A plant that machines heavy steel housings has one operator at each cell, who moves the housings between trolleys, conveyors and fixtures round a column position. They are too heavy to lift by hand, and a chain hoist lets them swing. The plant needs a floor-standing, hand-guided balancing manipulator, worked by compressed air, with a clamping gripper. The operator steers the part; the machine carries it.

The housings are 320 to 370 mm wide and at least 150 mm high, with flat closed tops and slightly oily sides. At peak, two are moved each minute, over two shifts. Parts may be carried round the column either way, any number of times. No electricity may be used at the cells. If the air fails or someone presses stop, the part must stay gripped and must not drop.

The plant runs and repairs its own machines, so wearing parts should come from ordinary trade stock and be changed with hand tools. The hall is dry, dusty and at 5 to 40 °C.

The maker is a steel fabricator with a machine shop, but no foundry or hardening furnace. It will build 150 a year.

| Need | Target or limit |
|---|---|
| Payload, at full reach | 100 kg |
| Working radius from column centre | 1.2 to 2.2 m |
| Lower edge of grip above floor | 400 to 1,500 mm |
| Headroom under trusses | 4.8 m |
| Free height under the arm | 2.0 m |
| Column base on the floor | inside a 1.0 m circle |
| Hand force, lifting or lowering at 0.25 m/s | 100 N at most |
| Push at the load that a parked arm resists | 120 N at least |
| Friction grip, at a coefficient of 0.2 | twice the part's weight |
| Heaviest single lift at erection | 300 kg |
| Air supply | 0.8 MPa, clean and dry, G1/2 |
| Air safety | ISO 4414 |
| Selling price | about €16,000 |

## Design

**What the arm has to carry**

The 100 kg is less than half of what moves. I estimate 110 kg for a gripper that holds a wide part from both sides, 59 kg for an outer arm and 25 kg for an elbow. With a share of the links, about 210 kg of dead mass hangs at the elbow, and 310 kg with a part. Air has to balance both states.

The radius decides the layout. A single long parallelogram can't bring a part from 2.2 m in to 1.2 m at the same height. So I use a parallelogram for height only and hang a level outer arm from it on a vertical elbow. The links are 1,120 mm, the elbow axis lies 190 mm beyond their pins and the outer arm is 1,490 mm. That reaches 2,800 mm with the links level and 2,490 mm at both ends of the lift. Folded to 138°, it comes in to 1.02 m. People walk beneath it, so the arm stays high and a drop tube brings the gripper down.

Two positions set the structure:

- **Arm straight out.** The moment at the column is about 7.6 kN m. The elbow head pulls on one link and pushes on the other: 4.1 kN m over 160 mm gives 26 kN, or 36 kN along the links at 44°.
- **Arm square to the links.** The links are twisted by about 3.6 kN m. This rules out open sections. The upper link is an 80 × 80 × 5 tube, the lower one 80 × 60 × 5. A 100 kg part twists them by 0.006 rad, so the tool sinks 9 mm. I accept that.

**Balancing with two cylinders**

The lift needs 310 × 9.81 × 1.12 = 3.4 kN m with the links level. Two 100 mm bores would give only 2.7 kN m at the working 0.65 MPa. Two 125 mm bores give 4.3 kN m: the rear one pulls down a 265 mm lever, the front one pushes up at 290 mm. The empty arm floats at about 0.35 MPa, the loaded one at 0.52 MPa.

One larger cylinder would be simpler, but its line of force tilts as the links swing. A front cylinder alone drifts from 5% weak at the bottom to 3% strong at the top, which the hand would feel as about 27 kg. The rear cylinder errs the other way. Together they stay within 0.6% over the required heights, about 18 N, and within 2% at the very top.

With a 400 mm stroke the links swing 43.6° each way, a lift of 1,546 mm. The 25 mm rod, taken as slender over the whole 1,121 mm, buckles at 32 kN; the front piston pushes 9.2 kN at tank pressure. I make these cylinders in the shop, because each piston carries a 25 mm polyurethane ring on both faces to stop the arm. The barrel is drawn tube. The base cap is steel because its lugs are welded on; the head cap is aluminium. Tie rods and ports follow ISO 15552, and the seals are trade sizes.

**The turning joints**

At the slew, two 30216 taper roller bearings sit with their cone backs 220 mm apart and take about 35 kN each. The spindle sees 7.6 kN m on its 80 mm seat, about 150 MPa, so it is 42CrMo4, bought hardened and tempered. Eight M16 screws hold the head: 8 × 109 kN × 25 mm = 22 kN m before the joint opens. Air rises through a rotary union and the spindle's bore, so slewing is endless.

Elbow and swivel share one housing design with 32012 bearings. Cones that slide on their seats let a fitter take either joint apart by hand. The hose passes outside the swivel, so a sliding stop limits that joint to one turn.

Each main link pivot has two 32006 bearings on a 30 mm pin. The lower mast pin is bent most. It is carried outside the fork by two bars, which screws swing to plumb the elbow. At 18 kN and 45 mm it sees about 300 MPa, too near yield for plain structural steel, so the pins are 42CrMo4 too.

The operator turns slew, elbow and swivel by hand, and air calipers park them. A 2,950 N cylinder at a friction of 0.4 gives 205 N m per disc face at the slew. One face would hold only 73 N at 2.8 m. I therefore let the slew caliper float, so both faces brake: 410 N m, or 146 N at the load. At the elbow a fifth of the force goes into bending the disc onto the set pad, which leaves 221 N m, or 148 N.

**Gripping**

Each jaw has a 100 mm bore cylinder that pushes 5,105 N at 0.65 MPa. At 0.6 MPa it would push 4,712 N, and the grip would be only 1.92 times the part's weight. The push line lies 180 mm above the middle of the jaw, a moment of 920 N m. Four ball carriages in two rows 100 mm apart take it at 4.6 kN each, against a rating of 21 kN. The pads open to 390 mm and close to 290 mm.

**Air that fails safely**

The inlet valve vents and takes a padlock. A reset valve behind it stays shut after a supply loss until someone presses its button. A 20-litre tank helps with the peaks. A blocking valve sits in each lift cylinder's own port and traps the air at a stop. An air fuse on it shuts if a tube bursts in use; a leak under its 800 l/min can let the load sink until someone presses stop. Check valves on the grip cylinders keep the part held. The jaws close only with both hands on the buttons. Release works only when low pressure in both lift cylinders shows that the part is standing on something. Supply and signal tubes run in one sleeve along the links and arm, with slack at each joint.

**Making and servicing it**

At 150 a year and this price, patterns for a cast head or elbow don't pay, and the maker has no foundry. The structure is laser-cut plate and sawn tube, welded; seats that matter are machined afterwards. The column is 194 × 8 tube, at about 60 MPa beside its hand hole, the weakest section. Its gussets run along the diagonals of a 650 mm base plate, where the plate reaches furthest. Control boxes are folded sheet.

The column is anchored first. The slew joint, head, cylinders, links, elbow head, outer arm and gripper follow as separate lifts. Boxes, tank and hoses come last, then the pressures are set.

**Check against the brief**

- Payload: still open. At the top of the lift, where the margin is least, the 0.65 MPa available from a full tank gives 25% more torque than the load needs. At the 0.66 MPa estimated below, the relay gives only 0.56 MPa, or 8% more.
- Radius: met, 1.02 to 2.49 m at any height.
- Grip height: met, 361 to 1,907 mm.
- Headroom: met, 4.3 m over the hose at the top.
- Under the arm: met, 2.25 m under the keel at the lowest position, 2.15 m in its corner at the drop tube.
- Base: met, 878 mm across the corners.
- Hand force: to be tested. I estimate 26 N from the airways and 18 N from geometry; seal friction comes on top.
- Parked push: 146 N calculated; the pad friction is to be tested.
- Grip: not shown. 2 × 0.2 × 5,105 = 2,042 N is 2.08 times the weight. Seal friction may use up these 4%, so the clamping force is to be measured, as is its hold on an oily housing. If either falls short, the grip cylinders need a larger bore.
- Heaviest lift: the column without its slew joint, estimated at 165 kg; to be weighed. The whole machine is estimated at 550 kg.
- Air supply: the G1/2 inlet and 0.8 MPa are met. At the end of a full loaded lift at top speed I estimate 0.66 MPa at the manifold, barely above the 0.65 MPa at which the lift locks, so this is to be tested. If the lift locks or lags, the tank must grow.
- ISO 4414: to be assessed on the first machine.
- Price: not costed. Welded plate, trade bearings and one housing design for two joints serve it.
- Air failure or stop: the circuit blocks lift and grip; how long they hold is to be tested.
- Two a minute over two shifts: the cycle is to be timed. Fatigue must be worked out at the welds and the column's hand hole, where half a slewing turn reverses the stress.
- Hall: no electricity is used, and NBR seals suit 5 to 40 °C; the jaw rails are to be tested in dust.
- Repair: bearings, seals and brake pads are trade parts; changing pressed cups and glued jaw pads with hand tools is to be tried.

Weak spots remain. With the grip at 1,500 mm, the lowest handle bar is at 1.9 m and the stop button at 2.2 m; at the very top of the lift they are at 2.3 m and 2.6 m. The handle and its buttons must come lower, or the buyer be asked about a step. The inlet valve at 1.56 m serves as a second stop, but it is out of reach from the load. So a latching stop valve on the right button box has a pull cord, whose end hangs 0.7 m below the button: at 1.5 m, and at 1.9 m at the very top. A snagged cord only stops the arm. The valve is unlatched at its own knob, which takes a step when the arm stands high. The swivel stop's slot lies in the brake pads' track. The feeler that senses the part needs a closed top, so open crates or rings need another one. Only one loaded pressure is set at a time, so a part that is more than a few kilograms lighter or heavier needs its regulator in the head box reset. If that is forgotten, a lighter part is driven upward. A one-way throttle in the relay's pilot line, on the load selector's outlet and free when the pressure falls, therefore builds the loaded pressure slowly. It must leave the operator time to press stop first, and to reset the regulator before unlatching it. Its setting is to be tested with the lightest housing at the heaviest one's pressure, and at two housings a minute, because it costs time at every grip. A slower throttle of the same kind, on the valve that senses the tank's pressure, delays the signal that unlocks the lift; without it a held part would sink when an empty tank refills. This restart is to be tested too, as is the time that the delay costs whenever the lower button is let go. If the jaws close during that delay, the loaded pressure builds behind the locked lift and comes at once when it unlocks, so the lightest housing is to be tested that way too. If the operator can't stop it in time, the circuit must weigh each part and set the pressure itself, since a preset can be forgotten too.

The grip pressure, the corded stop and both throttles must all be tested before the machine is released.

design.py (build123d, millimetres) builds the pieces and their assembly, and ends with product, the parts list, where each made piece names the folder of its shop programs. Its other words: bodies: what moves as one, the first standing still; joins: how the copies of a body hold; joints: a tree, each at 0 in the pose drawn; stops: copies that meet at the end of a range; loops: pins that close a linkage; followers: pushed along until they touch; cables: drawn only; order: each copy with the way it comes from, and how far; show: about six seconds of the product at work; stands: false if it is held, hung or bolted down; mounted: what a wall, door or bench holds; pushed: stays until it is moved on; carries: the load of its use; yearly: how many are made in a year; spec: the ratings, loads, sizes and flows of such a product; drives: what moves each axis; tools: tool points with their payload. Part 1 of 6:

FILE: design.py
"""Column-mounted pneumatic balancing manipulator with two lift cylinders and a clamp gripper, for 100 kg."""

import math
from functools import cache

from build123d import *


# ---- Axes and links
PIVOT_Z, SPACING = 3420, 160  # upper mast pivot; from the upper to the lower link
LINK, LEVER, TIE_AT, TIE_DROP = 1120, 265, 290, 105
NOSE, ARM_REACH = 190, 1490  # elbow pins to elbow axis; elbow axis to swivel axis
DROOP = 37  # the links point down so far
BASE_ANGLE, ELBOW_ANGLE, TOOL_ANGLE = -10, -70, -56
LEAD_IN = 1
SEAT_DEEP = 1  # seats that are milled after welding

# ---- Threads
PITCH = {4: 0.7, 5: 0.8, 6: 1, 8: 1.25, 10: 1.5, 12: 1.75, 16: 2, 20: 2.5}
CLEAR = {4: 4.5, 5: 5.5, 6: 6.6, 8: 9, 10: 11, 12: 13.5, 16: 17.5, 20: 22}
HEXAGON = {6: (10, 4, 5.2), 8: (13, 5.3, 6.8), 10: (16, 6.4, 8.4), 12: (18, 7.5, 10.8), 16: (24, 10, 14.8), 20: (30, 12.5, 18), 24: (36, 15, 21.5)}  # flats, head, nut
SOCKET_HEAD = {4: (7, 3), 5: (8.5, 4), 6: (10, 5), 8: (13, 6), 10: (16, 8), 12: (18, 10), 16: (24, 14)}  # head, key
SUNK_HEAD = 2.24  # ISO 10642: a countersunk head, in diameters
LOCK_NUT = {8: (12.2, 9.2), 16: (22, 19.6)}  # the nylon insert's collar and the whole height
G18, G14, G12, M25 = (9.73, 0.907), (13.16, 1.337), (20.96, 1.814), (25, 1.5)  # ISO 228 ports and a conduit thread: diameter, pitch

# ---- Taper roller bearings: bore, outside, width, cone width, cup width, roller, rollers
PIVOT_BEARING = (30, 55, 17, 17, 13, 5.9, 19)  # 32006
JOINT_BEARING = (60, 95, 23, 23, 17.5, 8.2, 25)  # 32012
SLEW_BEARING = (80, 140, 28.25, 26, 22, 14.1, 21)  # 30216
RACE_ANGLE = 16
CONE_CORNER, SHOULDER_R = {30: 1, 60: 1.5, 80: 2.5}, {60: 1, 80: 2}  # by bore: a cone's chamfer, and the radius under it
JOINT_SEAL, SLEW_SEAL = (70, 95, 10), (90, 110, 12)  # DIN 3760
JOINT_NUT, SLEW_NUT = (60, 80, 11), (80, 105, 15)  # KM12 and KM16
NUT_PITCH, KEYWAY_L = 2, 28
KEYWAYS, TAB_T = {60: (8, 3), 80: (10, 4)}, {60: 1.5, 80: 1.75}  # for DIN 5406 washers MB12 and MB16: width and depth; the washer's thickness
SEAT_PLAY = 0.03  # cone seats g6, as in a wheel hub: the arm's moment stands still on the cones, and they go on, are set and come off by hand
SEAT_RELIEF, THREAD_RELIEF = 0.6, (3.4, 4)  # the relief's diameter is so much less, and its width
CUP_PRESS, BUSH_PRESS = 0.04, 0.04  # cup seats P7; bushes are sold oversize for H7

# ---- Column
BASE_W, BASE_T, BASE_CORNER = 650, 20, 30
ANCHOR_AT, JACK_AT = (275, 150), 275
COLUMN_D, COLUMN_WALL, FLANGE_Z = 194, 8, 1900
GUSSET_H, GUSSET_REACH, GUSSET_T = 440, 400, 10
FLANGE_D, FLANGE_T, FLANGE_PCD, FLANGE_BOLTS = 260, 24, 230, 12
RIB_H, RIB_T, RIBS = 65, 10, 6
INLET_Z, INLET_D, INLET_L, INLET_SPIGOT = 1560, 32, 24, 25
RESET_VALVE, RESET_NECK_D, RESET_L = (44, 44, 38), 28, 58  # behind the inlet valve
HAND_HOLE, HAND_HOLE_Z = 89, 1750  # reaches the rotary union and its tube

# ---- Slew joint
SLEW_D, SLEW_BORE, SLEW_Z, SLEW_L = 168, 126, 1892, 226
SLEW_CUPS = (32, 196)  # the cups' shoulders
SLEW_DISC_D, JOINT_DISC_D, PAD_INSET = 380, 240, 16
DISC_PLATE, DISC_T = 6, 5.5  # ground on both faces
STOP_HOLES, STOP_PCD = 12, 280  # for a customer's slew stops, inside the pads' track
COVER_D, COVER_T, COVER_PCD, COVER_SINK = 230, 15, 154, (15, 8.5)
SPINDLE_FLANGE_D, SPINDLE_FLANGE_T, SPINDLE_PCD, SPINDLE_PILOT, PILOT_L = 175, 20, 140, 70, 8
SPINDLE_SCREW, SPINDLE_SCREW_PITCH = 16, 24  # four in front and four behind, so many degrees apart, where the moment is and a driver passes the fork
SPINDLE_FILLET = 6  # under the flange, where the moment is greatest
SPINDLE_END_Z, AIR_BORE, SPINDLE_PORT_L = 1874, 19.1, 15
UNION_D, UNION_NECK, UNION_L, UNION_SCREWS, UNION_BAR = 36, 12, 40, 38, (166, 30, 3)

# ---- Head
FOOT_Z, FOOT_T, FOOT_D, FOOT_W, FOOT_REACH = 2165, 25, 230, 130, 305
FOOT_FIXTURE = [(x, y) for x in (135, 285) for y in (-22, 22)]  # these holes hold the welded head while its seat is milled
HEAD_TUBE_WALL, DECK_Z, DECK_T, DECK = 6, 2983, 25, (230, 210)
DECK_SLOT = (166, 108, 30)  # lets the spindle's screws and their driver through
DECK_COVER, DECK_SCREWS, DECK_THREAD_L = (220, 114, 2), [(-103, 0), (103, -18), (103, 18)], 12  # shuts the slot, between the uprights; the front screws hold the limit bracket too
LIMIT_W, LIMIT_T, LIMIT_R, LIMIT_FOOT, LIMIT_LEG = 56, 3, 3, 40, 99  # a bent strip in the fork, from the cover's front edge
LIMIT_SLOPE, LIMIT_FLANGE, LIMIT_HOLE_AT = 44, 58, 38  # its flange lies parallel to the lower link at the bottom stop
LIMIT_BODY_L, LIMIT_OUT, LIMIT_TRAVEL = 50, 35, 20  # the link shuts this valve 20 above the tool's lowest place
SUPPLY_HOLE_Z, HOSE_HOLE = 2255, 24  # a hand hole opposite reaches the air fitting, and takes a torque wrench to the spindle's screws
FORK_GAP, UPRIGHT_W, UPRIGHT_T, UPRIGHT_TOP = 120, 170, 20, 3600
STAYS, STAY_D = [(-40, 3035), (40, 3035), (37, 3575)], 30
LEVEL_BAR_W, LEVEL_BAR_T, LEVEL_Z, LEVEL_TAIL, LEVEL_PLAY = 80, 25, 3230, 50, 40
LEVEL_BLOCK, LEVEL_BLOCK_X, LEVEL_SCREW_L, BLOCK_SCREWS = (34, 70), 65, 70, 44  # two screws hold each block for its weld
FRONT_FOOT, REAR_FOOT = (250, 2235), (-250, 2500)  # x and z of the cylinders' feet
LUG_GAP, LUG_T, LUG_R, LUG_HEEL = 84, 10, 34, 60
SADDLE_W, SADDLE_T, SADDLE_FACE, SADDLE_SCREWS = 300, 15, 110, 264
TANK_D, TANK_L, TANK_Z, TANK_STRAPS, STRAP_T, TANK_PORTS = 230, 560, 2660, 300, 5, 90

# ---- Parallelogram
LINK_W, UPPER_H, LOWER_H, LINK_WALL, LINK_R = 80, 80, 60, 5, 8
BOSS_D, BOSS_L, BOSS_BORE, BOSS_SEAT = 80, 110, 47, 21
TIE_BOSS_D, TIE_BOSS_L, TIE_BOSS_BEVEL, WELD_GAP = 40, LINK_W, 2.5, 0.2  # a tie boss's welds lie in its bevels, dressed flush
CHEEK_T, CHEEK_H, CHEEK_TIP_R, CHEEK_FRONT = 12, 110, 35, 190
TIE_W, SPARE_EYES, SPARE_EYE_D = 76, (180, 215), 12  # two empty holes in each cheek
MAIN_PIN, SMALL_PIN, PIN_PLAY = 30, 25, 0.04
MAIN_PIN_PLAY, MAIN_PIN_LEAD = 0.03, 2  # a sliding fit: the cones stand still, and are clamped
PIN_DRAW = 1  # the main pins are so much short, so that their caps bear on the plates
PIN_CAP_D, PIN_CAP_T, PIN_CAP_HOLE = 38, 5, 10.5
BUSH = (25, 28, 11.5, 35, 1.5)  # bore, outside, length, flange, wall
EYE_SPACER_D, EYE_PLAY, SHIELD_D, SHIELD_T = 32, 0.3, 70, 3.5
CONE_SPACER_D, SPACER_LAND = 36, (43.5, 30)  # the land passes a fitted cup, and keeps the spacer near the middle of its boss until the pin is in
SHIM = (30.1, 42, 1)  # DIN 988, picked from 0.5 to 1.5 to fill the welded fork once the link is in
CLIP_AT, CLIP_POST_H = (275, 940), 30

# ---- Lift cylinders, along z from the foot pin; tie rods as ISO 15552, bore 125
BORE, BARREL_D, ROD_D, ROD_PLAY, STROKE, CLOSED = 125, 135, 25, 0.06, 400, 721
CAP_W, CAP_T, CAP_R, TIE_RODS, TIE_ROD_L = 145, 28, 12, 110, 570
BASE_CAP_Z, TOP_CAP_Z, SPIGOT_L = 56, 572, 12
CAP_LUG_T, CAP_LUG_OUT, CAP_LUG_W = 12, 40, 130
CAP_RING, CAP_GROOVE = (119, 3.5), (119.4, 4.8)  # O-ring; groove diameter and width
PISTON_L, PISTON_PLAY, PISTON_POCKET = 40, 0.4, (101, 13)  # a pocket in each face
PISTON_SEAL, PISTON_GROOVE, WEAR_BAND = (110, BORE, 10), (110, 11), (122, 15)
PISTON_SEAL_Z, WEAR_BAND_Z = 10, 28
STUB_RING, STUB_RECESS = (16, 2), (19.2, 2.6)  # an O-ring under the rod's shoulder, squeezed 19%
BUFFER, BUFFER_GROOVE = (42, 100, 25), (8, 2)  # a ring gives 12 before metal meets, and takes 105 J; grooves in its face let the air under it
BUFFER_SPACER = 16.5  # under the rear rings, so that both cylinders meet their ends together; the loaded arm brings 71 J at full speed, 150 J at the air fuses' limit
WIPER, GLAND_LAND, ROD_SEAL, SEAL_ROOM, ROD_BUSH = (25, 35, 5), 4, (25, 33, 5), 5.4, (25, 35, 25)  # from the outside inward; the bush stops on the step to the seal's room
AIRWAY_D, AIRWAY_AT, CAP_PORT_L, NUT_RECESS = 14, 49, 12, (32, 26)  # behind G1/2 ports, as ISO 15552
BASE_WAY_L, HEAD_WAY_L = 62, 28  # the base's way goes on to the nut's recess, inside the buffer
GAUGE_PORT_L, GAUGE_CORE_L, GAUGE_WAY_D, GAUGE_WAY_AT = 15, 22, 5, 54  # a G1/4 port beside each air port opens into the bore outside the buffer
BLOCKING_VALVE_L, BURST_VALVE_L = 44, 22
SET_DOWN_PORTS = {"in": 16, "out": 28}  # above the cap's side
ROD_END = (25, 31, 22, 60, 43, 94, 42)  # bore, ball width, eye width, eye, ball, reach, thread
ROD_THREAD, ROD_THREAD_L, ROD_ENGAGED, ROD_STUB = 24, 50, 32, 16

# ---- Elbow head, outer arm and swivel
ELBOW_PLATE_T, ELBOW_LOBE_R, ELBOW_TOP, ELBOW_BOTTOM, ELBOW_FRONT = 12, 60, -46, -201, 260
ELBOW_WEB_T, ELBOW_WEB_HORN, ELBOW_WEB_ZS = 12, 20, (-195, -104)  # level saddles tie the housing to the plates, front and rear
ELBOW_SWING = 138  # each way from straight; with the buffer squeezed, the handle still clears the head's box and tank
ELBOW_BUFFER, BUFFER_STUD, BUFFER_UP = (40, 30), (8, 12), 48  # two on the arm; each takes 40 J, and the loaded arm brings 30 J at a walk
EAR_AT, EAR_W, EAR_H = 165, 36, 36  # behind the elbow's axis, where a buffer meets each plate, outside the caliper's way
STOP_BLOCK, STOP_BLOCK_SHIFT = (40, 70), 4  # the bar that carries the buffers; they sit so far behind its middle
JOINT_D, JOINT_L, JOINT_BORE, JOINT_PCD = 120, 165, 85, 108
JOINT_CUPS, JOINT_END = (38, 117), 157  # the cups' shoulders and the spindle's end
ELBOW_Z, SWIVEL_Z = 2516, 1692  # the housings' faces that carry the discs
GREASE_Z, GREASE_TURN = 95, 60  # a nipple between the bearings; the swivel's is turned so far from the handle
JOINT_DISC_BORE, JOINT_CAP_D, JOINT_CAP_H, JOINT_PILOT = 80, 106, 18, 5
ARM_W, ARM_WALL, ARM_R, ARM_Z, ARM_TAIL, ARM_TIP = 100, 5, 7, 2430, 49, 48
ARM_CAP_W, ARM_CAP_T = 108, 6
SLEEVE_D, SLEEVE_BORE, SLEEVE_Z, SLEEVE_L, SPINDLE_HEAD, PRESS = 84, 72, 2374, 116, (80, 8), 0.08
KEEL_H, KEEL_T, KEEL_START, KEEL_KNEE = 35, 10, 60, 135
ARM_CLIPS = (650, 1270)
DROP_D, DROP_WALL, COLLAR_D, COLLAR = 76, 5, 100, (-40, -18)
SWIVEL_BRAKE_ANGLE = 10
SLIDER_D, SLIDER_H = 22, 16
SLIDER_NECK, SLIDER_HOLE, SLIDER_PLAY = 13, 8.5, 0.3  # the swivel's sliding stop; its play is on each side
TOOL_FLANGE_D, TOOL_FLANGE_T, STUD_PCD, STUD_L = 176, 15, 150, 130
HUB_D, HUB_L = 104, 55
POST_COLLAR_D, POST_COLLAR_WALL, POST_COLLAR_L = 130, 5, 32

# ---- Brake calipers: x outward from the pad's centre, z from the disc's middle toward the cylinder
CALIPER_W, CALIPER_H, CALIPER_SLOT, CALIPER_THROAT, CALIPER_JAW = 88, 56, 12, 20, -20
PAD_D, PAD_L, PAD_STUD, CALIPER_THREAD_L = 30, 13, 15, 22
PAD_GAP = 0.1  # at elbow and swivel a fifth of the cylinder's force bends the thin disc so far, onto the set pad: both faces brake
SET_PAD_L, PAD_SETTING = 7, 2  # the pad behind the disc is set to its gap with a key, so far each way
BRAKE_W, BRAKE_L, BRAKE_SCREWS, BRAKE_ROD, BRAKE_WH, BRAKE_PORT = 95.5, 79, 72, 20, 10, 8.2  # compact cylinder 80 x 25
PAD_LOCK_Z, PAD_LOCK_THREAD_L, LOCK_SLUG = -19, 22, (6.5, 20)  # a screw in the caliper's back locks the set pad's stud, through a brass slug
PAD_LOCK_L, PAD_GRUB_L = 40, 25  # the elbow's has no head, and passes inside the stops' ears
BRAKE_PLATE_T, BRAKE_PLATE_W = 12, 98
FLOAT_PLATE_T, FLOAT_PLATE_BORE, FLOAT = 15, 184, 2  # the slew caliper hangs in a plate under the head's foot, and can rise so far
FLOAT_HOLE, FLOAT_PLAY, FLOAT_SLEEVE_BORE = 14, 0.1, 8.5  # it slides on four greased sleeves

# ---- Gripper: x along the beam
POST_W, POST_WALL, POST_R = 90, 5, 10
BEAM_Z, BEAM_H, BEAM_HALF, CHANNEL_W, CHANNEL_T, CHANNEL_R, END_T = 640, 140, 368, 40, 6, 8, 12
GRIP_E, GRIP_BODY, GRIP_CAP, GRIP_TG, GRIP_COLLAR, GRIP_WH, GRIP_STROKE = 112, 188, 48, 89, 55, 51, 50  # ISO 15552, 100 x 50
GRIP_THREAD, GRIP_THREAD_L, GRIP_SCREW_L, GRIP_SEAT = (20, 1.5), 40, 17, (115, 115, 10)  # the rod's thread and the tapped corners, as ISO 15552; the milled seat
GRIP_SLOTS, GRIP_SLOT, GRIP_NUT_H = 50, (5.2, 3), 10  # the profile's sensor slots: apart; width and depth
COUPLER_D, COUPLER_L, COUPLER_GAP = 45, 80, 3  # a floating coupler between rod and jaw; its nut stands so far from the rod's shoulder
SWITCH, SWITCH_Z, SWITCH_PORTS, SWITCH_PORT_H = (16, 28, 36), -69, 8, 21  # it feels the piston's magnet on the last 5 of the stroke
RAIL_X, RAIL_Y, RAIL_L, RAIL_PITCH, RAIL_SCREWS, RAIL_H, RAIL_STACK = 190, 57, 280, 60, 5, 17.5, 30  # profile rail, size 20
RAIL_W, RAIL_SEAT, RAIL_SEAT_R = 20, (304, 23), 10  # each rail lies against the outer edge of its milled seat
CARRIAGE_XS, CARRIAGE_HOLES = (165, 265), (40, 53)
CARRIAGE_SEAT = (24.5, 94)  # a strip on each side of the push lug, from and to
JAW_X, JAW_L, JAW_H, JAW_T, JAW_PAD_T = 207, 660, 140, 10, 12
SLIDE_W, SLIDE_L, SLIDE_T, JAW_GUSSET_Y, JAW_GUSSET_T = 280, 132, 12, 125, 10
SLIDE_TONGUE = (72, 186)  # carries the inner carriages
SLIDE_FIXTURE = [(x, y) for x in (230, 320) for y in (-103, 103)]  # these holes hold the welded jaw while its seats are milled
PUSH_LUG_W, PUSH_LUG_T = 40, 25  # it stands over the jaw plate
LUG_GUSSET, LUG_GUSSET_TOE = (64, 70, 10), 10  # before and behind the lug, they lead its moment to the carriages
FEELER_PLATE, FEELER_BODY_L, FEELER_OUT, FEELER_TRAVEL = (50, 150, 5), 90, 100, 55  # the valve under the post that feels the part
REST_D, REST_L, REST_SINK = 36, 50, (10, 32)  # the gripper lands on the part with two pads, 9 below the jaws' screws

# ---- Handle
HANDLE_X, HANDLE_Z, HANDLE_W, HANDLE_H, HANDLE_D, HANDLE_WALL, HANDLE_R = 440, 1070, 524, 420, 25, 2, 50
HANDLE_ARM_W, HANDLE_ARM_WALL, HANDLE_ARM_Z = 50, 3, 998
CLAMP, CLAMP_GAP, CLAMP_SCREWS, CLAMP_PITCH, CLAMP_PLATE = (30, 56, 17), 0.2, 40, 56, (64, 90, 10)  # DIN 3015 tube clamp
BUTTON_BOX, BUTTON_BOX_WALL, BUTTON_BOX_R, BUTTON_BOX_AT = (80, 120, 295), 3, 6, (380, 165, 922)
BUTTON_ZS, BUTTON_HOLE, BUTTON_CAP_T, BUTTON_TRAVEL = {-1: (40, 110, 240), 1: (35, 105, 170)}, 22.5, 5, 3
BOX_WINDOW, BOX_WINDOW_R, BOX_WINDOW_Z = (76, 250), 10, 145  # in the back, for the valves' nuts and tubes
BOX_COVER, BOX_COVER_SCREWS, COVER_SCREW = (106, 274, 2), (92, 220), 4
CORD_Z, CORD_L, CORD_HEAD, CORD_TRAVEL = 240, 700, (32, 40, 24), 8  # a stop valve on the right box's outer side, level with the stop button; its cord ends so far below

# ---- Control boxes: x to the right, y up, z out from the wall
HEAD_BOX, HEAD_BOX_Z, HEAD_BOX_SCREWS, HEAD_LOCK = (370, 556, 180), 2605, (SADDLE_SCREWS, 380), (112, 85)  # lock: x, escutcheon
TOOL_BOX, TOOL_BOX_Z, TOOL_BOX_SCREWS, TOOL_LOCK = (220, 272, 115), 1217, (50, 230), (50, 36)
SHEET_T, SHEET_R, LIP, LID_T, DOOR_GAP, DOOR_DEEP = 1.5, 1.5, 25, 2, 2, 18
HEAD_PANEL, TOOL_PANEL, PANEL_T, PANEL_GAP = (310, 430), (164, 250), 4, 8
HEAD_SCREW, TOOL_SCREW, VALVE_SCREW, CLIP_SCREW = 8, 5, 4, 5  # threads
HINGE_D, HINGE_L, HINGE_LEAF, HINGE_AXIS, HINGE_INSET, CAM_L = 10, 50, (2, 20, 20), (5.5, 3.2), 55, 55
HINGE_PIN, E_CLIP, HINGE_LIFT = (6, 29), (4, 9, 0.7), 0.3  # a DIN 6799 clip on each pin lets the door lift no further
GROMMET, LIFT_GROMMET = (18, 14), (25, 19)  # hole and bore
CONNECTOR_HOLE, HOSE_BUSH = 40.5, (20, 28, 0.4)  # bush: bore, flange, barb
HEAD_GRIP, POST_GRIP, BAR_GRIP = 7, 5.2, 3.2  # from a bush's flange to its barb
HEAD_FLOOR_HOLES, FRONT_HOLE = {"brake": (-80, 110), "supply": (-43, 110), "from tank": (75, 110), "to tank": (102, 110), "signals": (163, 90)}, (140, 110)  # x, z
HEAD_BACK_HOLE, HEAD_SIGNAL_HOLE, HEAD_CONNECTOR = (-130, 247), (-104, 247), (135, 245)  # x, y
TOOL_FLOOR_HOLES = {"a1": (11, 78), "a2": (11, 101), "b1": (36, 78), "b2": (36, 101), "shut": (-14, 101)}  # x, z
POST_HOLE, POST_WINDOW = (0, 44), 34  # the feeler's tubes pass from the tool box into the post
TOOL_CONNECTORS = [(-35, 60), (78, 60)]  # x, z

# ---- Air
LIFT, POWER, GRIP, SIGNAL, PILOT, HANDLE_SLEEVE, BUNDLE = 16, 12, 8, 6, 4, 20, 24  # outside diameters of tubes and sleeves
POWER_BORE = 9  # the supply tube, from the inlet through the tank to the manifold
PORT_H, BRANCH_L = 40, 20  # the valves' push-in ports, above their panel; a plug-in Y on such a port
NIPPLE_GAP, NIPPLE_Z, NIPPLE_THREAD_L = 8, 17, 10  # relay, lock valve and distributor are screwed together at full bore

# ---- Air units: block (x, y, z), screws, ports (x, y, tube)
AIR_UNITS = {
    "Filter regulator": ((70, 50, 60), [(-45, 35), (45, 35)], {"in": (-43, 0, POWER), "out": (43, 0, POWER), "sense": (40, -18, 4)}),
    "Non-return valve": ((60, 28, 30), [(0, -22), (0, 22)], {"in": (-20, 0, POWER), "out": (20, 0, POWER)}),
    "Manifold": ((138, 30, 30), [(-77, 0), (77, 0)],
                 {"relay": (-58, 0, 10), "sense": (-38, 0, 4), "empty": (-19, 0, 6), "loaded": (-1, 0, 6), "reserve": (17, 0, 6), "tool": (35, 0, 6), "in": (58, 0, POWER)}),
    "Feed throttle": ((60, 24, 28), [(-38, 0), (38, 0)], {"in": (-18, 0, 10), "out": (18, 0, 10)}),
    "Load selector": ((92, 22, 30), [(-54, 0), (54, 0)], {"set": (-36, 0, 4), "rest": (-18, 0, 6), "on": (0, 0, 6), "out": (18, 0, 6), "reset": (36, 0, 4)}),
    "Pilot regulator": ((50, 40, 50), [(-34, 28), (34, 28)], {"in": (-30, 0, 6), "out": (30, 0, 6)}),
    "Selector valve": ((76, 22, 30), [(-46, 0), (46, 0)], {"pilot": (-28, 0, 4), "rest": (-10, 0, 6), "on": (8, 0, 6), "out": (26, 0, 6)}),
    "Precision relay": ((66, 50, 60), [(-43, 35), (43, 35)], {"in": (-41, 0, 10), "pilot": (-38, -18, 6)}),
    "Lock valve": ((50, 36, 34), [(0, -26), (0, 26)], {"pilot": (0, 0, 4)}),
    "Lift distributor": ((96, 30, 34), [(-22, -23), (-22, 23)], {"lower": (-24, 0, 6), "rear": (6, 0, 16), "front": (34, 0, 16)}),
    "Pressure valve": ((44, 20, 30), [(-30, 0), (30, 0)], {"pilot": (-14, 0, 4), "in": (0, 0, 4), "out": (14, 0, 4)}),
    "Delay valve": ((44, 20, 30), [(-30, 0), (30, 0)], {"pilot": (-14, 0, 4), "in": (0, 0, 4), "out": (14, 0, 4)}),
    "Lowering valve": ((44, 22, 30), [(-30, 0), (30, 0)], {"pilot": (-12, 0, 4), "in": (12, 0, 6)}),
    "Reserve valve": ((36, 16, 24), [(-26, 0), (26, 0)], {"in": (-10, 0, 6), "out": (10, 0, 6)}),
    "Tool manifold": ((56, 16, 24), [(-36, 0), (36, 0)], {"stop": (-21, 0, 4), "in": (-7, 0, 6), "regulator": (7, 0, 6), "memory": (21, 0, 4)}),
    "Grip regulator": ((40, 30, 36), [(-26, 22), (26, 22)], {"in": (-25, 0, 6), "out": (25, 0, 6)}),
    "Throttle": ((36, 16, 24), [(-26, 0), (26, 0)], {"in": (-10, 0, 6), "out": (10, 0, 6)}),
    "Grip valve": ((96, 22, 32), [(-56, 0), (56, 0)], {"close": (-39, 0, 4), "a": (-19, 0, 8), "in": (0, 0, 6), "b": (19, 0, 8), "open": (39, 0, 4)}),
    "Grip distributor": ((66, 20, 24), [(-41, 0), (41, 0)], {"1": (-24, 0, 8), "2": (-7, 0, 8), "in": (10, 0, 8), "sense": (25, 0, 4)}),
    "Two-hand block": ((56, 36, 34), [(0, -26), (0, 26)], {"out": (-18, 0, 4), "left": (0, 0, 4), "right": (18, 0, 4)}),
    "Memory valve": ((58, 16, 30), [(-37, 0), (37, 0)], {"set": (-21, 0, 4), "in": (-7, 0, 4), "out": (7, 0, 4), "reset": (21, 0, 4)}),
    "Shuttle valve": ((40, 16, 24), [(-28, 0), (28, 0)], {"a": (-13, 0, 4), "out": (0, 0, 4), "b": (13, 0, 4)}),
}
SIDE_PORTS = {"Precision relay": (1,), "Lock valve": (-1, 1), "Lift distributor": (-1,)}  # the ends that are tapped G1/2
EXHAUSTS = {"Grip valve": (-19, 19), "Lowering valve": (0,)}  # x of their silencers
THROTTLE_SCREWS = {"Load selector": (9, 7), "Delay valve": (7, 7)}  # these have a one-way throttle on their outlet
HEAD_UNITS = {  # x, y, turn
    "Precision relay-1": (-41, 160, 0), "Lock valve-1": (25, 160, 0), "Lift distributor-1": (106, 160, 0), "Filter regulator-1": (0, -84, 0), "Non-return valve-1": (82, -160, 0),
    "Manifold-1": (17, 92, 0), "Pilot regulator-1": (-94, -71, 0), "Pilot regulator-2": (-94, 30, 0), "Load selector-1": (-94, 122, 180), "Selector valve-1": (96, 30, 270),
    "Pressure valve-1": (6, 25, 0), "Delay valve-1": (6, 60, 0), "Lowering valve-1": (112, 116, 0), "Reserve valve-1": (59, 35, 270), "Feed throttle-1": (-100, -135, 180),
    "Shuttle valve-2": (68, 205, 0), "Shuttle valve-3": (112, -60, 0),
}
TOOL_UNITS = {
    "Tool manifold-1": (-72, -5, 270), "Grip regulator-1": (-49, 74, 270), "Throttle-1": (-74, 72, 270), "Grip valve-1": (3, 1, 0), "Grip distributor-1": (11, -60, 90),
    "Grip distributor-2": (36, -60, 90), "Two-hand block-1": (53, 47, 0), "Pressure valve-2": (18, 98, 180), "Memory valve-1": (-52, -56, 270), "Shuttle valve-1": (-14, -48, 270),
}
(RELAY, LOCK_VALVE, DISTRIBUTOR, FILTER, NON_RETURN, MANIFOLD, EMPTY, LOADED, SELECTOR, BRAKE_VALVE, SUPPLY_VALVE, TANK_VALVE, LOWERING, RESERVE, FEED_THROTTLE,
 RESET_SHUTTLE, BLOCK_SHUTTLE) = HEAD_UNITS
TOOL_MANIFOLD, GRIP_REGULATOR, THROTTLE, GRIP_VALVE, CLOSING, OPENING, TWO_HAND, GRIP_SENSOR, MEMORY, SHUTTLE = TOOL_UNITS

# ---- Sizes that follow
PIVOT_SEAT, JOINT_SEAT, SLEW_SEAT = [bearing[1] - CUP_PRESS for bearing in (PIVOT_BEARING, JOINT_BEARING, SLEW_BEARING)]
COLUMN_L = FLANGE_Z - FLANGE_T - BASE_T
SLEW_TOP = SLEW_Z + SLEW_L
HEAD_TUBE_L = DECK_Z - FOOT_Z - FOOT_T
MAST_W = FORK_GAP + 2 * (UPRIGHT_T + LEVEL_BAR_T)
ELBOW_W = FORK_GAP + 2 * ELBOW_PLATE_T
TIE_OUT = LUG_GAP + 2 * LUG_T
SLEW_PAD_R, JOINT_PAD_R = SLEW_DISC_D / 2 - PAD_INSET, JOINT_DISC_D / 2 - PAD_INSET
BRAKE_TOP, FLOAT_SLEEVE_L = CALIPER_H / 2 + BRAKE_L, FLOAT_PLATE_T + FLOAT
SLEW_CALIPER_Z = FOOT_Z - FLOAT_SLEEVE_L - CALIPER_H / 2
SLEW_RISE = SLEW_TOP + DISC_T / 2 + PAD_GAP - SLEW_CALIPER_Z  # the released set pad hangs 0.85 under the disc; the rated moment lifts it 0.3
STOP_ANGLE = math.degrees(math.asin((CALIPER_W + SLIDER_D) / 2 / JOINT_PAD_R))  # from a caliper's middle to a stop that it touches
PISTON_Z = BASE_CAP_Z + CAP_T + SPIGOT_L + BUFFER[2] - PISTON_POCKET[1]
PISTON_WEB = PISTON_L - 2 * PISTON_POCKET[1]
ROD_SEAL_Z = WIPER[2] + GLAND_LAND
SPINDLE_FACE_Z = FOOT_Z + SEAT_DEEP
SPINDLE_TOP = SPINDLE_FACE_Z + PILOT_L
ROD_TOP = CLOSED - ROD_END[5] + ROD_ENGAGED
ARM_BOTTOM = ARM_Z - ARM_W / 2
DROP_L = ARM_BOTTOM - SWIVEL_Z + COLLAR[0]
TOOL_FLANGE_Z = SWIVEL_Z - JOINT_L - HUB_L - TOOL_FLANGE_T
POST_L = TOOL_FLANGE_Z - BEAM_Z
RAIL_Z = BEAM_Z + SEAT_DEEP
SLIDE_Z = RAIL_Z - RAIL_STACK + SEAT_DEEP - SLIDE_T
GRIP_Z = BEAM_Z + BEAM_H / 2
GRIP_X = BEAM_HALF + END_T - SEAT_DEEP
COUPLER_Z = GRIP_WH + COUPLER_GAP + GRIP_NUT_H
PUSH_X = GRIP_X - COUPLER_Z - COUPLER_L - GRIP_NUT_H
CROSS_BAR_X = HANDLE_X - CLAMP[2] - CLAMP_GAP - CLAMP_PLATE[2] - HANDLE_ARM_W / 2
CROSS_BAR_L = 2 * BUTTON_BOX_AT[1] - BUTTON_BOX[1]
HANDLE_ARM_L = CROSS_BAR_X - HANDLE_ARM_W / 2 - POST_W / 2
PANEL_Z = SHEET_T + PANEL_GAP + PANEL_T

UP, DOWN = (Align.CENTER, Align.CENTER, Align.MIN), (Align.CENTER, Align.CENTER, Align.MAX)
CUT = Mode.SUBTRACT


# ================================================================ Features that many pieces share

def step(d, z0, z1, mode=Mode.ADD):
    """A round step about z."""
    with Locations((0, 0, min(z0, z1))):
        Cylinder(d / 2, abs(z1 - z0), align=UP, mode=mode)


def bore(d, z0, z1):
    step(d, z0, z1, CUT)


def drilled(d, depth):
    """A blind hole down from the current places, with the drill's point."""
    bore(d, 0, -depth)
    with Locations((0, 0, -depth)):
        Cone(0, d / 2, 0.3 * d, align=DOWN, mode=CUT)


def tapped(d, depth, pitch=None):
    """A blind thread; its core hole goes two pitches deeper."""
    pitch = pitch or PITCH[d]
    bore(d, 0, -depth)
    drilled(core(d, pitch), depth + 2 * pitch)


def core(d, pitch):
    return round(d - pitch + 0.001, 1)


def rims(piece, *places):
    """The round edges about z at each (diameter, z)."""
    circles = piece.edges().filter_by(GeomType.CIRCLE)
    return [e for e in circles for d, z in places if abs(e.radius - d / 2) < 1e-3 and (e.arc_center - Vector(0, 0, z)).length < 1e-3]


def lead_in(piece, size, *places):
    chamfer(rims(piece, *places), size)


def outline(*corners):
    """A sketch of straight sides; a corner (x, y, r) is rounded."""
    shape = Polygon(*[c[:2] for c in corners], align=None, mode=Mode.PRIVATE).face()
    for c in corners:
        if len(c) == 3:
            shape = shape.fillet_2d(c[2], [shape.vertices().sort_by_distance((c[0], c[1], 0))[0]])
    add(shape if shape.normal_at().Z > 0 else -shape)


def tangent(centre, r, point, side):
    """Where a line from a point touches a circle, on its left (1) or right (-1) as seen from the centre."""
    dx, dy = point[0] - centre[0], point[1] - centre[1]
    turn = math.atan2(dy, dx) + side * math.acos(r / math.hypot(dx, dy))
    return centre[0] + r * math.cos(turn), centre[1] + r * math.sin(turn)


def eye(centre, r, left, right):
    """A round end with straight flanks to two points."""
    outline(left, tangent(centre, r, left, 1), tangent(centre, r, right, -1), right)
    with Locations(centre):
        Circle(r)


def holes(d, *places):
    with Locations(*places):
        Circle(d / 2, mode=CUT)


def hole_circle(d, pcd, count, start=0):
    with PolarLocations(pcd / 2, count, start):
        Circle(d / 2, mode=CUT)


def grid(wide, high):
    return [(i * wide / 2, j * high / 2) for i in (-1, 1) for j in (-1, 1)]


def hollow_section(wide, high, wall, r):
    RectangleRounded(wide, high, r)
    RectangleRounded(wide - 2 * wall, high - 2 * wall, r - wall, mode=CUT)


def facing(point, normal):
    return Location(Plane(origin=point, z_dir=normal))


def plain_ring(inner, outer, length, chamfered=0.0):
    with BuildPart() as ring:
        step(outer, 0, length)
        bore(inner, 0, length)
        if chamfered:
            lead_in(ring, chamfered, (inner, 0), (inner, length), (outer, 0), (outer, length))
    return ring.part


# ================================================================ Column

def anchor_places():
    return grid(*[2 * v for v in ANCHOR_AT]) + grid(*[2 * v for v in ANCHOR_AT[::-1]])


def jack_places():
    return [(JACK_AT, 0), (0, JACK_AT), (-JACK_AT, 0), (0, -JACK_AT)]


@cache
def make_base_plate():
    with BuildPart() as plate:
        with BuildSketch() as face:
            Rectangle(BASE_W, BASE_W)
            chamfer(face.vertices(), BASE_CORNER)
            holes(24, *anchor_places())
            holes(16, *jack_places())
            holes(40, (0, 0))  # drains the column
        extrude(amount=BASE_T)
    return plate.part


@cache
def make_column_tube():
    with BuildPart() as tube:
        step(COLUMN_D, 0, COLUMN_L)
        bore(COLUMN_D - 2 * COLUMN_WALL, 0, COLUMN_L)
        with Locations(facing((0, COLUMN_D / 2, INLET_Z - BASE_T), (0, 1, 0))):
            bore(INLET_SPIGOT, 0, -2 * COLUMN_WALL)
        with Locations(facing((0, COLUMN_D / 2, HAND_HOLE_Z - BASE_T), (0, 1, 0))):
            bore(HAND_HOLE, 0, -HAND_HOLE / 2)
    return tube.part


@cache
def make_base_gusset():
    foot = GUSSET_REACH - COLUMN_D / 2
    with BuildPart() as gusset:
        with BuildSketch():
            outline((12, 0), (foot, 0), (foot, 20), (12, GUSSET_H), (0, GUSSET_H), (0, 12))  # the snipe clears the column's seam
        extrude(amount=GUSSET_T)
    return gusset.part


def slew_flange(hole):
    with BuildPart() as flange:
        with BuildSketch():
            Circle(FLANGE_D / 2)
            holes(SLEW_D + 2 * WELD_GAP, (0, 0))
            hole_circle(hole, FLANGE_PCD, FLANGE_BOLTS, 180 / FLANGE_BOLTS)
        extrude(amount=FLANGE_T)
    return flange.part


@cache
def make_column_flange():
    return slew_flange(CLEAR[12])


@cache
def make_housing_flange():
    return slew_flange(12)


def flange_rib(reach, high, tip):
    with BuildPart() as rib:
        with BuildSketch():
            outline((8, 0), (reach, 0), (reach, 8), (tip, high), (0, high), (0, 8))
        extrude(amount=RIB_T)
    return rib.part


@cache
def make_flange_rib():
    return flange_rib((FLANGE_D - COLUMN_D) / 2 - 2, RIB_H, 6)


@cache
def make_housing_gusset():
    return flange_rib((FLANGE_D - SLEW_D) / 2 - 2, SLEW_TOP - FLANGE_Z - FLANGE_T - 20, 6)


@cache
def make_inlet_socket():
    with BuildPart() as socket:
        step(INLET_D, 0, INLET_L)
        step(INLET_SPIGOT - WELD_GAP, 0, -COLUMN_WALL - 2)
        lead_in(socket, 0.5, (INLET_D, INLET_L), (INLET_SPIGOT - WELD_GAP, -COLUMN_WALL - 2))
        bore(G12[0], -COLUMN_WALL - 2, INLET_L)  # G1/2
    return socket.part


# ================================================================ Slew joint

def bearing_housing(outside, length, middle, seat, cups):
    with BuildPart() as housing:
        step(outside, 0, length)
        bore(middle, 0, length)
        bore(seat, 0, cups[0])
        bore(seat, cups[1], length)
        lead_in(housing, LEAD_IN, (seat, 0), (seat, length), (outside, 0), (outside, length))
    return housing.part


@cache
def make_slew_housing():
    with BuildPart() as housing:
        add(bearing_housing(SLEW_D, SLEW_L, SLEW_BORE, SLEW_SEAT, SLEW_CUPS))
        with Locations((0, 0, SLEW_L)), PolarLocations(COVER_PCD / 2, 6, 30):
            tapped(8, 18)
        with Locations(Rot(180, 0, 0)), PolarLocations(COVER_PCD / 2, 2):
            tapped(6, 20)
    return housing.part


def brake_disc(outside, inside, screw, pcd, start, stop_holes=False, sliding_stop=False, sunk=False):
    track = outside / 2 - PAD_INSET
    with BuildPart() as disc:
        with BuildSketch():
            Circle(outside / 2)
            holes(inside, (0, 0))
            hole_circle(CLEAR[screw], pcd, 6, start)
            if stop_holes:
                hole_circle(CLEAR[10], STOP_PCD, STOP_HOLES)
            if sliding_stop:  # its slot gives back the angle that caliper and stop take up
                half = STOP_ANGLE - math.degrees(SLIDER_PLAY / track)
                with BuildLine(mode=Mode.PRIVATE):
                    arc = CenterArc((0, 0), track, 180 - half, 2 * half)
                SlotArc(arc, SLIDER_NECK + 2 * SLIDER_PLAY, mode=CUT)
        extrude(amount=DISC_T)
        if sunk:  # flush heads pass under the caliper
            with Locations((0, 0, DISC_T)), PolarLocations(pcd / 2, 6, start):
                CounterSinkHole(CLEAR[screw] / 2, SUNK_HEAD * screw / 2, counter_sink_angle=90)
    return disc.part


@cache
def make_slew_disc():
    return brake_disc(SLEW_DISC_D, SLEW_BORE + 4, 8, COVER_PCD, 30, stop_holes=True)


@cache
def make_slew_cover():
    with BuildPart() as cover:
        step(COVER_D, 0, COVER_T)
        bore(SLEW_SEAL[0] + 2, 0, COVER_T)
        bore(SLEW_SEAL[1], 0, SLEW_SEAL[2] + 0.5)
        lead_in(cover, LEAD_IN, (SLEW_SEAL[1], 0), (COVER_D, COVER_T))
        with Locations((0, 0, COVER_T)), PolarLocations(COVER_PCD / 2, 6, 30):
            CounterBoreHole(CLEAR[8] / 2, COVER_SINK[0] / 2, COVER_SINK[1])
    return cover.part


def keyway(d, end, way):
    """The slot for a tab washer, from a spindle's end inward."""
    wide, deep = KEYWAYS[d]
    with Locations(Location((d / 2 - deep, 0, end + way * (KEYWAY_L - wide / 2)), (0, 90, 0))):
        Cylinder(wide / 2, 2 * deep, align=UP, mode=CUT)
    with Locations((d / 2, 0, end)):
        Box(2 * deep, wide, 2 * KEYWAY_L - wide, mode=CUT)


def seat_relief(bearing, nut, shoulder):
    """Diameters and places of the slim part, with its two ramps."""
    seat, cone, way = bearing[0] - SEAT_PLAY, bearing[3], math.copysign(1, shoulder - nut)
    return [(seat, nut + way * cone), (seat - SEAT_RELIEF, nut + way * (cone + 2)), (seat - SEAT_RELIEF, shoulder - way * (cone + 2)), (seat, shoulder - way * cone)]


def journal(bearing, end, nut, shoulder):
    """From a spindle's end to its shoulder: thread, relief and two cone seats with a slimmer part between them."""
    d, way = bearing[0], math.copysign(1, shoulder - end)
    groove, seat, relief_end = d - THREAD_RELIEF[0], d - SEAT_PLAY, nut + way * THREAD_RELIEF[1]
    line = [(0, end), (d, end), (d, nut), (groove, nut), (groove, relief_end), (seat, relief_end), *seat_relief(bearing, nut, shoulder)]
    collar = d / 2 + 3  # ends inside the seal's land
    with BuildPart() as shaft:
        with BuildSketch(Plane.XZ):
            outline(*[(size / 2, z) for size, z in line], (seat / 2, shoulder, SHOULDER_R[d]), (collar, shoulder), (collar, shoulder + way), (0, shoulder + way))
        revolve(axis=Axis.Z)
        lead_in(shaft, 1.5, (d, end))
        lead_in(shaft, 0.3, (seat, relief_end))
        keyway(d, end, way)
    return shaft.part


SLEW_SHOULDER = SLEW_Z + SLEW_CUPS[1] + SLEW_BEARING[2] - SPINDLE_END_Z
SLEW_SPINDLE_L = SPINDLE_TOP - SPINDLE_END_Z
SLEW_THREAD_L = SLEW_Z + SLEW_CUPS[0] - SLEW_BEARING[2] - SPINDLE_END_Z


def spindle_screw_places():
    angles = [math.radians(end + (k - 1.5) * SPINDLE_SCREW_PITCH) for end in (0, 180) for k in range(4)]
    return [(SPINDLE_PCD / 2 * math.cos(a), SPINDLE_PCD / 2 * math.sin(a)) for a in angles]


@cache
def make_slew_spindle():
    face = SLEW_SPINDLE_L - PILOT_L
    with BuildPart() as spindle:
        add(journal(SLEW_BEARING, 0, SLEW_THREAD_L, SLEW_SHOULDER))
        step(SLEW_SEAL[0], SLEW_SHOULDER, face - SPINDLE_FLANGE_T)
        step(SPINDLE_FLANGE_D, face - SPINDLE_FLANGE_T, face)
        step(SPINDLE_PILOT - 0.1, face, SLEW_SPINDLE_L)
        fillet(rims(spindle, (SLEW_SEAL[0], face - SPINDLE_FLANGE_T)), SPINDLE_FILLET)
        lead_in(spindle, LEAD_IN, (SLEW_SEAL[0], SLEW_SHOULDER), (SPINDLE_PILOT - 0.1, SLEW_SPINDLE_L))
        bore(AIR_BORE, 0, SLEW_SPINDLE_L)
        bore(G12[0], 0, SPINDLE_PORT_L)
        bore(G12[0], SLEW_SPINDLE_L - SPINDLE_PORT_L, SLEW_SPINDLE_L)
        with Locations(*spindle_screw_places()):
            bore(SPINDLE_SCREW, face - SPINDLE_FLANGE_T, face)
    return spindle.part


@cache
def make_union_bar():
    with BuildPart() as bar:
        with BuildSketch():
            RectangleRounded(*UNION_BAR[:2], 12)
            holes(20, (0, 0))
            hole_circle(CLEAR[6], COVER_PCD, 2)
            hole_circle(CLEAR[5], UNION_SCREWS, 2)
        extrude(amount=UNION_BAR[2])
    return bar.part


# ================================================================ Head

@cache
def make_head_foot():
    with BuildPart() as foot:
        with BuildSketch():
            Circle(FOOT_D / 2)
            outline((0, -FOOT_W / 2), (FOOT_REACH, -FOOT_W / 2, 10), (FOOT_REACH, FOOT_W / 2, 10), (0, FOOT_W / 2))
            holes(SPINDLE_PILOT, (0, 0))
            holes(CLEAR[SPINDLE_SCREW], *spindle_screw_places())
            holes(CLEAR[6], *FOOT_FIXTURE)
        extrude(amount=FOOT_T)
        bore(SPINDLE_FLANGE_D + 2, 0, SEAT_DEEP)
    return foot.part


@cache
def make_head_tube():
    with BuildPart() as tube:
        step(COLUMN_D, 0, HEAD_TUBE_L)
        bore(COLUMN_D - 2 * HEAD_TUBE_WALL, 0, HEAD_TUBE_L)
        with Locations(facing((0, -COLUMN_D / 2, SUPPLY_HOLE_Z - FOOT_Z - FOOT_T), (0, -1, 0))):
            bore(HOSE_HOLE, 0, -2 * HEAD_TUBE_WALL)
        with Locations(facing((0, COLUMN_D / 2, SUPPLY_HOLE_Z - FOOT_Z - FOOT_T), (0, 1, 0))):
            bore(HAND_HOLE, 0, -HAND_HOLE / 2)
    return tube.part


@cache
def make_head_deck():
    with BuildPart() as deck:
        with BuildSketch():
            RectangleRounded(*DECK, 10)
            RectangleRounded(*DECK_SLOT, mode=CUT)
        extrude(amount=DECK_T)
        with Locations(*[(x, y, DECK_T) for x, y in DECK_SCREWS]):
            tapped(COVER_SCREW, DECK_THREAD_L)
    return deck.part


@cache
def make_deck_cover():
    with BuildPart() as cover:
        with BuildSketch():
            RectangleRounded(*DECK_COVER[:2], 10)
            holes(CLEAR[COVER_SCREW], *DECK_SCREWS)
        extrude(amount=DECK_COVER[2])
    return cover.part


LIMIT_FACE = Pos(LIMIT_FOOT - LIMIT_T, 0, LIMIT_LEG) * Rot(0, -LIMIT_SLOPE, 0)  # the top of the bracket's flange, from its bend
LIMIT_SCREWS = [(DECK_COVER[0] / 2 - x, y) for x, y in DECK_SCREWS[1:]]


@cache
def make_limit_bracket():
    """Its foot lies on z = 0, and runs from the toe along x."""
    inside, outside, front = LIMIT_R, LIMIT_R + LIMIT_T, LIMIT_FOOT - LIMIT_T
    mitre = LIMIT_T * math.tan(math.radians(90 - LIMIT_SLOPE) / 2)
    tip = [(LIMIT_FACE * Pos(LIMIT_FLANGE, 0, z)).position for z in (-LIMIT_T, 0)]
    with BuildPart() as bracket:
        with BuildSketch(Plane.XZ):
            outline((0, 0), (LIMIT_FOOT, 0, outside), (LIMIT_FOOT, LIMIT_LEG - mitre, inside), *[(p.X, p.Z) for p in tip], (front, LIMIT_LEG, outside), (front, LIMIT_T, inside), (0, LIMIT_T))
        extrude(amount=LIMIT_W / 2, both=True)
        with Locations(*LIMIT_SCREWS):
            bore(CLEAR[COVER_SCREW], 0, LIMIT_T)
        with Locations(LIMIT_FACE * Pos(LIMIT_HOLE_AT, 0, 0)):
            bore(BUTTON_HOLE, 0, -LIMIT_T)
    return bracket.part


def block_screw_places():
    return [(x, LEVEL_Z + z) for x, z in grid(2 * LEVEL_BLOCK_X, BLOCK_SCREWS)]


@cache
def make_upright():
    half, foot, top = UPRIGHT_W / 2, DECK_Z + DECK_T - PIVOT_Z, UPRIGHT_TOP - PIVOT_Z
    with BuildPart() as upright:
        with BuildSketch():
            outline((-half, foot), (half, foot), (half, 65, 80), (52, top + 2, 12), (-25, top - 8, 120), (-half, top - 42, 25))
            holes(MAIN_PIN, (0, 0))
            holes(LEVEL_PLAY, (0, -SPACING))  # the lower pin moves in here when the elbow is plumbed
            holes(CLEAR[10], *[(x, z - PIVOT_Z) for x, z in STAYS])
            holes(8, *[(x, z - PIVOT_Z) for x, z in block_screw_places()])
        extrude(amount=UPRIGHT_T)
    return upright.part


@cache
def make_fork_stay():
    with BuildPart() as stay:
        step(STAY_D, 0, FORK_GAP)
        lead_in(stay, LEAD_IN, (STAY_D, 0), (STAY_D, FORK_GAP))
        with Locations(Pos(0, 0, FORK_GAP), Rot(180, 0, 0)):
            tapped(10, 20)
    return stay.part


@cache
def make_level_bar():
    half = LEVEL_BAR_W / 2
    with BuildPart() as bar:
        with BuildSketch():
            outline((-half, -SPACING - LEVEL_TAIL, 4), (half, -SPACING - LEVEL_TAIL, 4), (half, half, 20), (-half, half, 20))
            holes(MAIN_PIN, (0, 0), (0, -SPACING))
        extrude(amount=LEVEL_BAR_T)
    return bar.part


@cache
def make_level_block():
    with BuildPart() as block:
        Box(*LEVEL_BLOCK, LEVEL_BAR_T, align=UP)
        with Locations(facing((0, 0, LEVEL_BAR_T / 2), (1, 0, 0))):
            Hole(6)
        with GridLocations(1, BLOCK_SCREWS, 1, 2):
            bore(CLEAR[8], 0, LEVEL_BAR_T)
    return block.part


LUG_ROOT = math.sqrt((COLUMN_D / 2) ** 2 - (LUG_GAP / 2) ** 2)  # where lugs and brackets meet the head tube

@cache
def make_foot_lug():
    """Its heel is welded to the head tube, and stiffens the foot."""
    sole, root, toe = FOOT_Z + FOOT_T - FRONT_FOOT[1], LUG_ROOT - FRONT_FOOT[0], FOOT_REACH - FRONT_FOOT[0] - 10
    with BuildPart() as lug:
        with BuildSketch():
            eye((0, 0), LUG_R, (toe, sole), (root, sole + LUG_HEEL))
            outline((toe, sole), (root, sole + LUG_HEEL), (root, sole + 10), (root + 10, sole))
            holes(SMALL_PIN, (0, 0))
        extrude(amount=LUG_T)
    return lug.part


@cache
def make_rear_bracket():
    root = -REAR_FOOT[0] - LUG_ROOT
    with BuildPart() as bracket:
        with BuildSketch():
            eye((0, 0), LUG_R, (root, 50), (root, -110))
            holes(SMALL_PIN, (0, 0))
        extrude(amount=LUG_T)
    return bracket.part


@cache
def make_saddle():
    with BuildPart() as saddle:
        with BuildSketch():
            outline((-SADDLE_W / 2, -SADDLE_FACE, 3), (SADDLE_W / 2, -SADDLE_FACE, 3), (SADDLE_W / 2, -78, 6), (60, -66), (-60, -66), (-SADDLE_W / 2, -78, 6))
            holes(COLUMN_D, (0, 0))
        extrude(amount=SADDLE_T)
        with Locations(*[facing((x, -SADDLE_FACE, SADDLE_T / 2), (0, -1, 0)) for x in (-SADDLE_SCREWS / 2, SADDLE_SCREWS / 2)]):
            tapped(8, 18)
    return saddle.part


# ================================================================ Brakes

def brake_plate(root, half_root, hole, thick, round_x=0.0, round_d=0.0):
    """A square under the cylinder, and a root that may fit round a tube."""
    half = BRAKE_PLATE_W / 2
    with BuildPart() as plate:
        with BuildSketch():
            if half_root:
                outline((half, -half, 8), (half, half, 8), (-half, half), (root, half_root), (root, -half_root), (-half, -half))
                holes(round_d, (round_x, 0))
            else:
                outline((half, -half, 8), (half, half, 8), (root, half), (root, -half))
            holes(hole, *grid(BRAKE_SCREWS, BRAKE_SCREWS))
        extrude(amount=thick)
    return plate.part


def seated_plate(root, half_root, *tube):
    """Its seat and holes are cut after welding, true to the joint's axis."""
    with BuildPart() as plate:
        add(brake_plate(root, half_root, CLEAR[8], BRAKE_PLATE_T, *tube))
        Box(BRAKE_PLATE_W, BRAKE_PLATE_W, SEAT_DEEP, align=UP, mode=CUT)
    return plate.part


@cache
def make_slew_brake_plate():
    with BuildPart() as plate:
        add(brake_plate(80 - SLEW_PAD_R, 58, FLOAT_HOLE, FLOAT_PLATE_T, -SLEW_PAD_R, FLOAT_PLATE_BORE))
        bore(PAD_D + 4, 0, FLOAT_PLATE_T)
    return plate.part


@cache
def make_caliper_sleeve():
    """Clamped between the slew caliper and its cylinder, it slides in the brake plate."""
    with BuildPart() as sleeve:
        add(plain_ring(FLOAT_SLEEVE_BORE, FLOAT_HOLE - FLOAT_PLAY, FLOAT_SLEEVE_L))
        lead_in(sleeve, 0.5, (FLOAT_HOLE - FLOAT_PLAY, 0), (FLOAT_HOLE - FLOAT_PLAY, FLOAT_SLEEVE_L))
    return sleeve.part


@cache
def make_swivel_brake_plate():
    return seated_plate(16 - JOINT_PAD_R, 40, -JOINT_PAD_R, DROP_D)


@cache
def make_elbow_brake_plate():
    return seated_plate(ARM_TAIL + ARM_CAP_T - JOINT_PAD_R, 0)


SET_PAD_Z = -DISC_T / 2 - PAD_GAP - SET_PAD_L
PAD_FLOOR = SET_PAD_Z - PAD_SETTING


@cache
def make_caliper_body():
    half, high, slot = CALIPER_W / 2, CALIPER_H / 2, CALIPER_SLOT / 2
    with BuildPart() as body:
        with BuildSketch(Plane.XZ):
            outline((-half, high), (-half, slot), (CALIPER_THROAT, slot), (CALIPER_THROAT, -slot), (CALIPER_JAW, -slot), (CALIPER_JAW, -high), (half, -high), (half, high))
        extrude(amount=half, both=True)
        bore(PAD_D + 0.2, high, PAD_FLOOR)  # guides both pads
        bore(12, PAD_FLOOR, -high)
        with Locations(*[(x, y, high) for x, y in grid(BRAKE_SCREWS, BRAKE_SCREWS) if x > 0]):
            tapped(8, CALIPER_THREAD_L)
        with Locations(*[(x, y, high) for x, y in grid(BRAKE_SCREWS, BRAKE_SCREWS) if x < 0]):
            bore(8, 0, slot - high)
        with Locations(facing((half, 0, PAD_LOCK_Z), (1, 0, 0))):
            bore(8, 0, -PAD_LOCK_THREAD_L)
            bore(core(8, PITCH[8]), 0, -half)
    return body.part


SLIDER_NECK_L = DISC_T / 2 + SLIDER_PLAY


@cache
def make_stop_slider():
    """Two of them, screwed neck to neck, ride in the swivel disc's slot."""
    top = SLIDER_NECK_L + SLIDER_H
    with BuildPart() as slider:
        step(SLIDER_NECK, 0, SLIDER_NECK_L)
        step(SLIDER_D, SLIDER_NECK_L, top)
        bore(SLIDER_HOLE, 0, top)
        lead_in(slider, 0.5, (SLIDER_D, SLIDER_NECK_L), (SLIDER_D, top), (SLIDER_HOLE, top))
    return slider.part


# ================================================================ Parallelogram

def fish_mouth_start(high):
    """How far from a boss's axis a link's tube ends, so that its top and bottom keep a land."""
    return round(math.sqrt((BOSS_D / 2) ** 2 - (high / 2 - 3) ** 2))


def link_tube(high):
    start = fish_mouth_start(high)
    with BuildPart() as tube:
        with BuildSketch(Plane.YZ.offset(start)):
            hollow_section(LINK_W, high, LINK_WALL, LINK_R)
        extrude(amount=LINK - 2 * start)
        with BuildSketch(Plane.XZ):
            with Locations((0, 0), (LINK, 0)):
                Circle(BOSS_D / 2 + WELD_GAP / 2)
            with Locations((TIE_AT, 0)):
                Circle(TIE_BOSS_D / 2 + WELD_GAP / 2)
        extrude(amount=LINK_W, both=True, mode=CUT)
    return tube.part


@cache
def make_upper_link_tube():
    return link_tube(UPPER_H)


@cache
def make_lower_link_tube():
    return link_tube(LOWER_H)


@cache
def make_lever_cheek():
    half = CHEEK_H / 2
    with BuildPart() as cheek:
        with BuildSketch():
            eye((-LEVER, 0), CHEEK_TIP_R, (-20, half), (-20, -half))
            outline((-20, -half), (90, -half), (CHEEK_FRONT, -25, 10), (CHEEK_FRONT, 25, 10), (90, half), (-20, half))
            holes(BOSS_D + 2 * WELD_GAP, (0, 0))
            holes(SMALL_PIN, (-LEVER, 0))
            holes(SPARE_EYE_D, *[(-x, 0) for x in SPARE_EYES])
        extrude(amount=CHEEK_T)
    return cheek.part


@cache
def make_pivot_boss():
    return bearing_housing(BOSS_D, BOSS_L, BOSS_BORE, PIVOT_SEAT, (BOSS_SEAT, BOSS_L - BOSS_SEAT))


@cache
def make_tie_boss():
    with BuildPart() as boss:
        add(plain_ring(BUSH[1], TIE_BOSS_D, TIE_BOSS_L))
        lead_in(boss, TIE_BOSS_BEVEL, (TIE_BOSS_D, 0), (TIE_BOSS_D, TIE_BOSS_L))
        lead_in(boss, 0.5, (BUSH[1], 0), (BUSH[1], TIE_BOSS_L))
    return boss.part


SHIELD_L = (FORK_GAP - BOSS_L) / 2 + BOSS_SEAT - PIVOT_BEARING[2] - SHIM[2]


@cache
def make_pivot_shield():
    with BuildPart() as shield:
        step(37, 0, SHIELD_L)  # bears on the cone alone
        step(SHIELD_D, SHIELD_L - SHIELD_T, SHIELD_L)
        bore(MAIN_PIN + 0.2, 0, SHIELD_L)
        lead_in(shield, 0.5, (MAIN_PIN + 0.2, 0), (MAIN_PIN + 0.2, SHIELD_L), (SHIELD_D, SHIELD_L))
    return shield.part


@cache
def make_cone_spacer():
    """Ground to the measured distance of its two cones, plus 0.02, so that the pin's screws can't load the rollers."""
    length, inside = BOSS_L - 2 * BOSS_SEAT, MAIN_PIN + 0.4
    with BuildPart() as spacer:
        step(CONE_SPACER_D, 0, length)
        step(SPACER_LAND[0], (length - SPACER_LAND[1]) / 2, (length + SPACER_LAND[1]) / 2)
        bore(inside, 0, length)
        lead_in(spacer, 0.5, *[(d, z) for d in (inside, CONE_SPACER_D) for z in (0, length)])
    return spacer.part


def pin(d, length, lead):
    with BuildPart() as shaft:
        step(d, 0, length)
        lead_in(shaft, lead, (d, 0), (d, length))
        with Locations(Pos(0, 0, length), Rot(180, 0, 0)):
            tapped(10, 20)
    return shaft.part


@cache
def make_mast_pin():
    return pin(MAIN_PIN - MAIN_PIN_PLAY, MAST_W - PIN_DRAW, MAIN_PIN_LEAD)


@cache
def make_elbow_pin():
    return pin(MAIN_PIN - MAIN_PIN_PLAY, ELBOW_W - PIN_DRAW, MAIN_PIN_LEAD)


@cache
def make_small_pin():
    return pin(SMALL_PIN - PIN_PLAY, TIE_OUT, LEAD_IN)


@cache
def make_pin_cap():
    with BuildPart() as cap:
        step(PIN_CAP_D, 0, PIN_CAP_T)
        bore(PIN_CAP_HOLE, 0, PIN_CAP_T)
        lead_in(cap, LEAD_IN, (PIN_CAP_D, PIN_CAP_T))
    return cap.part


@cache
def make_lever_eye_spacer():
    return plain_ring(SMALL_PIN + 0.2, EYE_SPACER_D, (LINK_W - ROD_END[1]) / 2 - EYE_PLAY, 0.5)
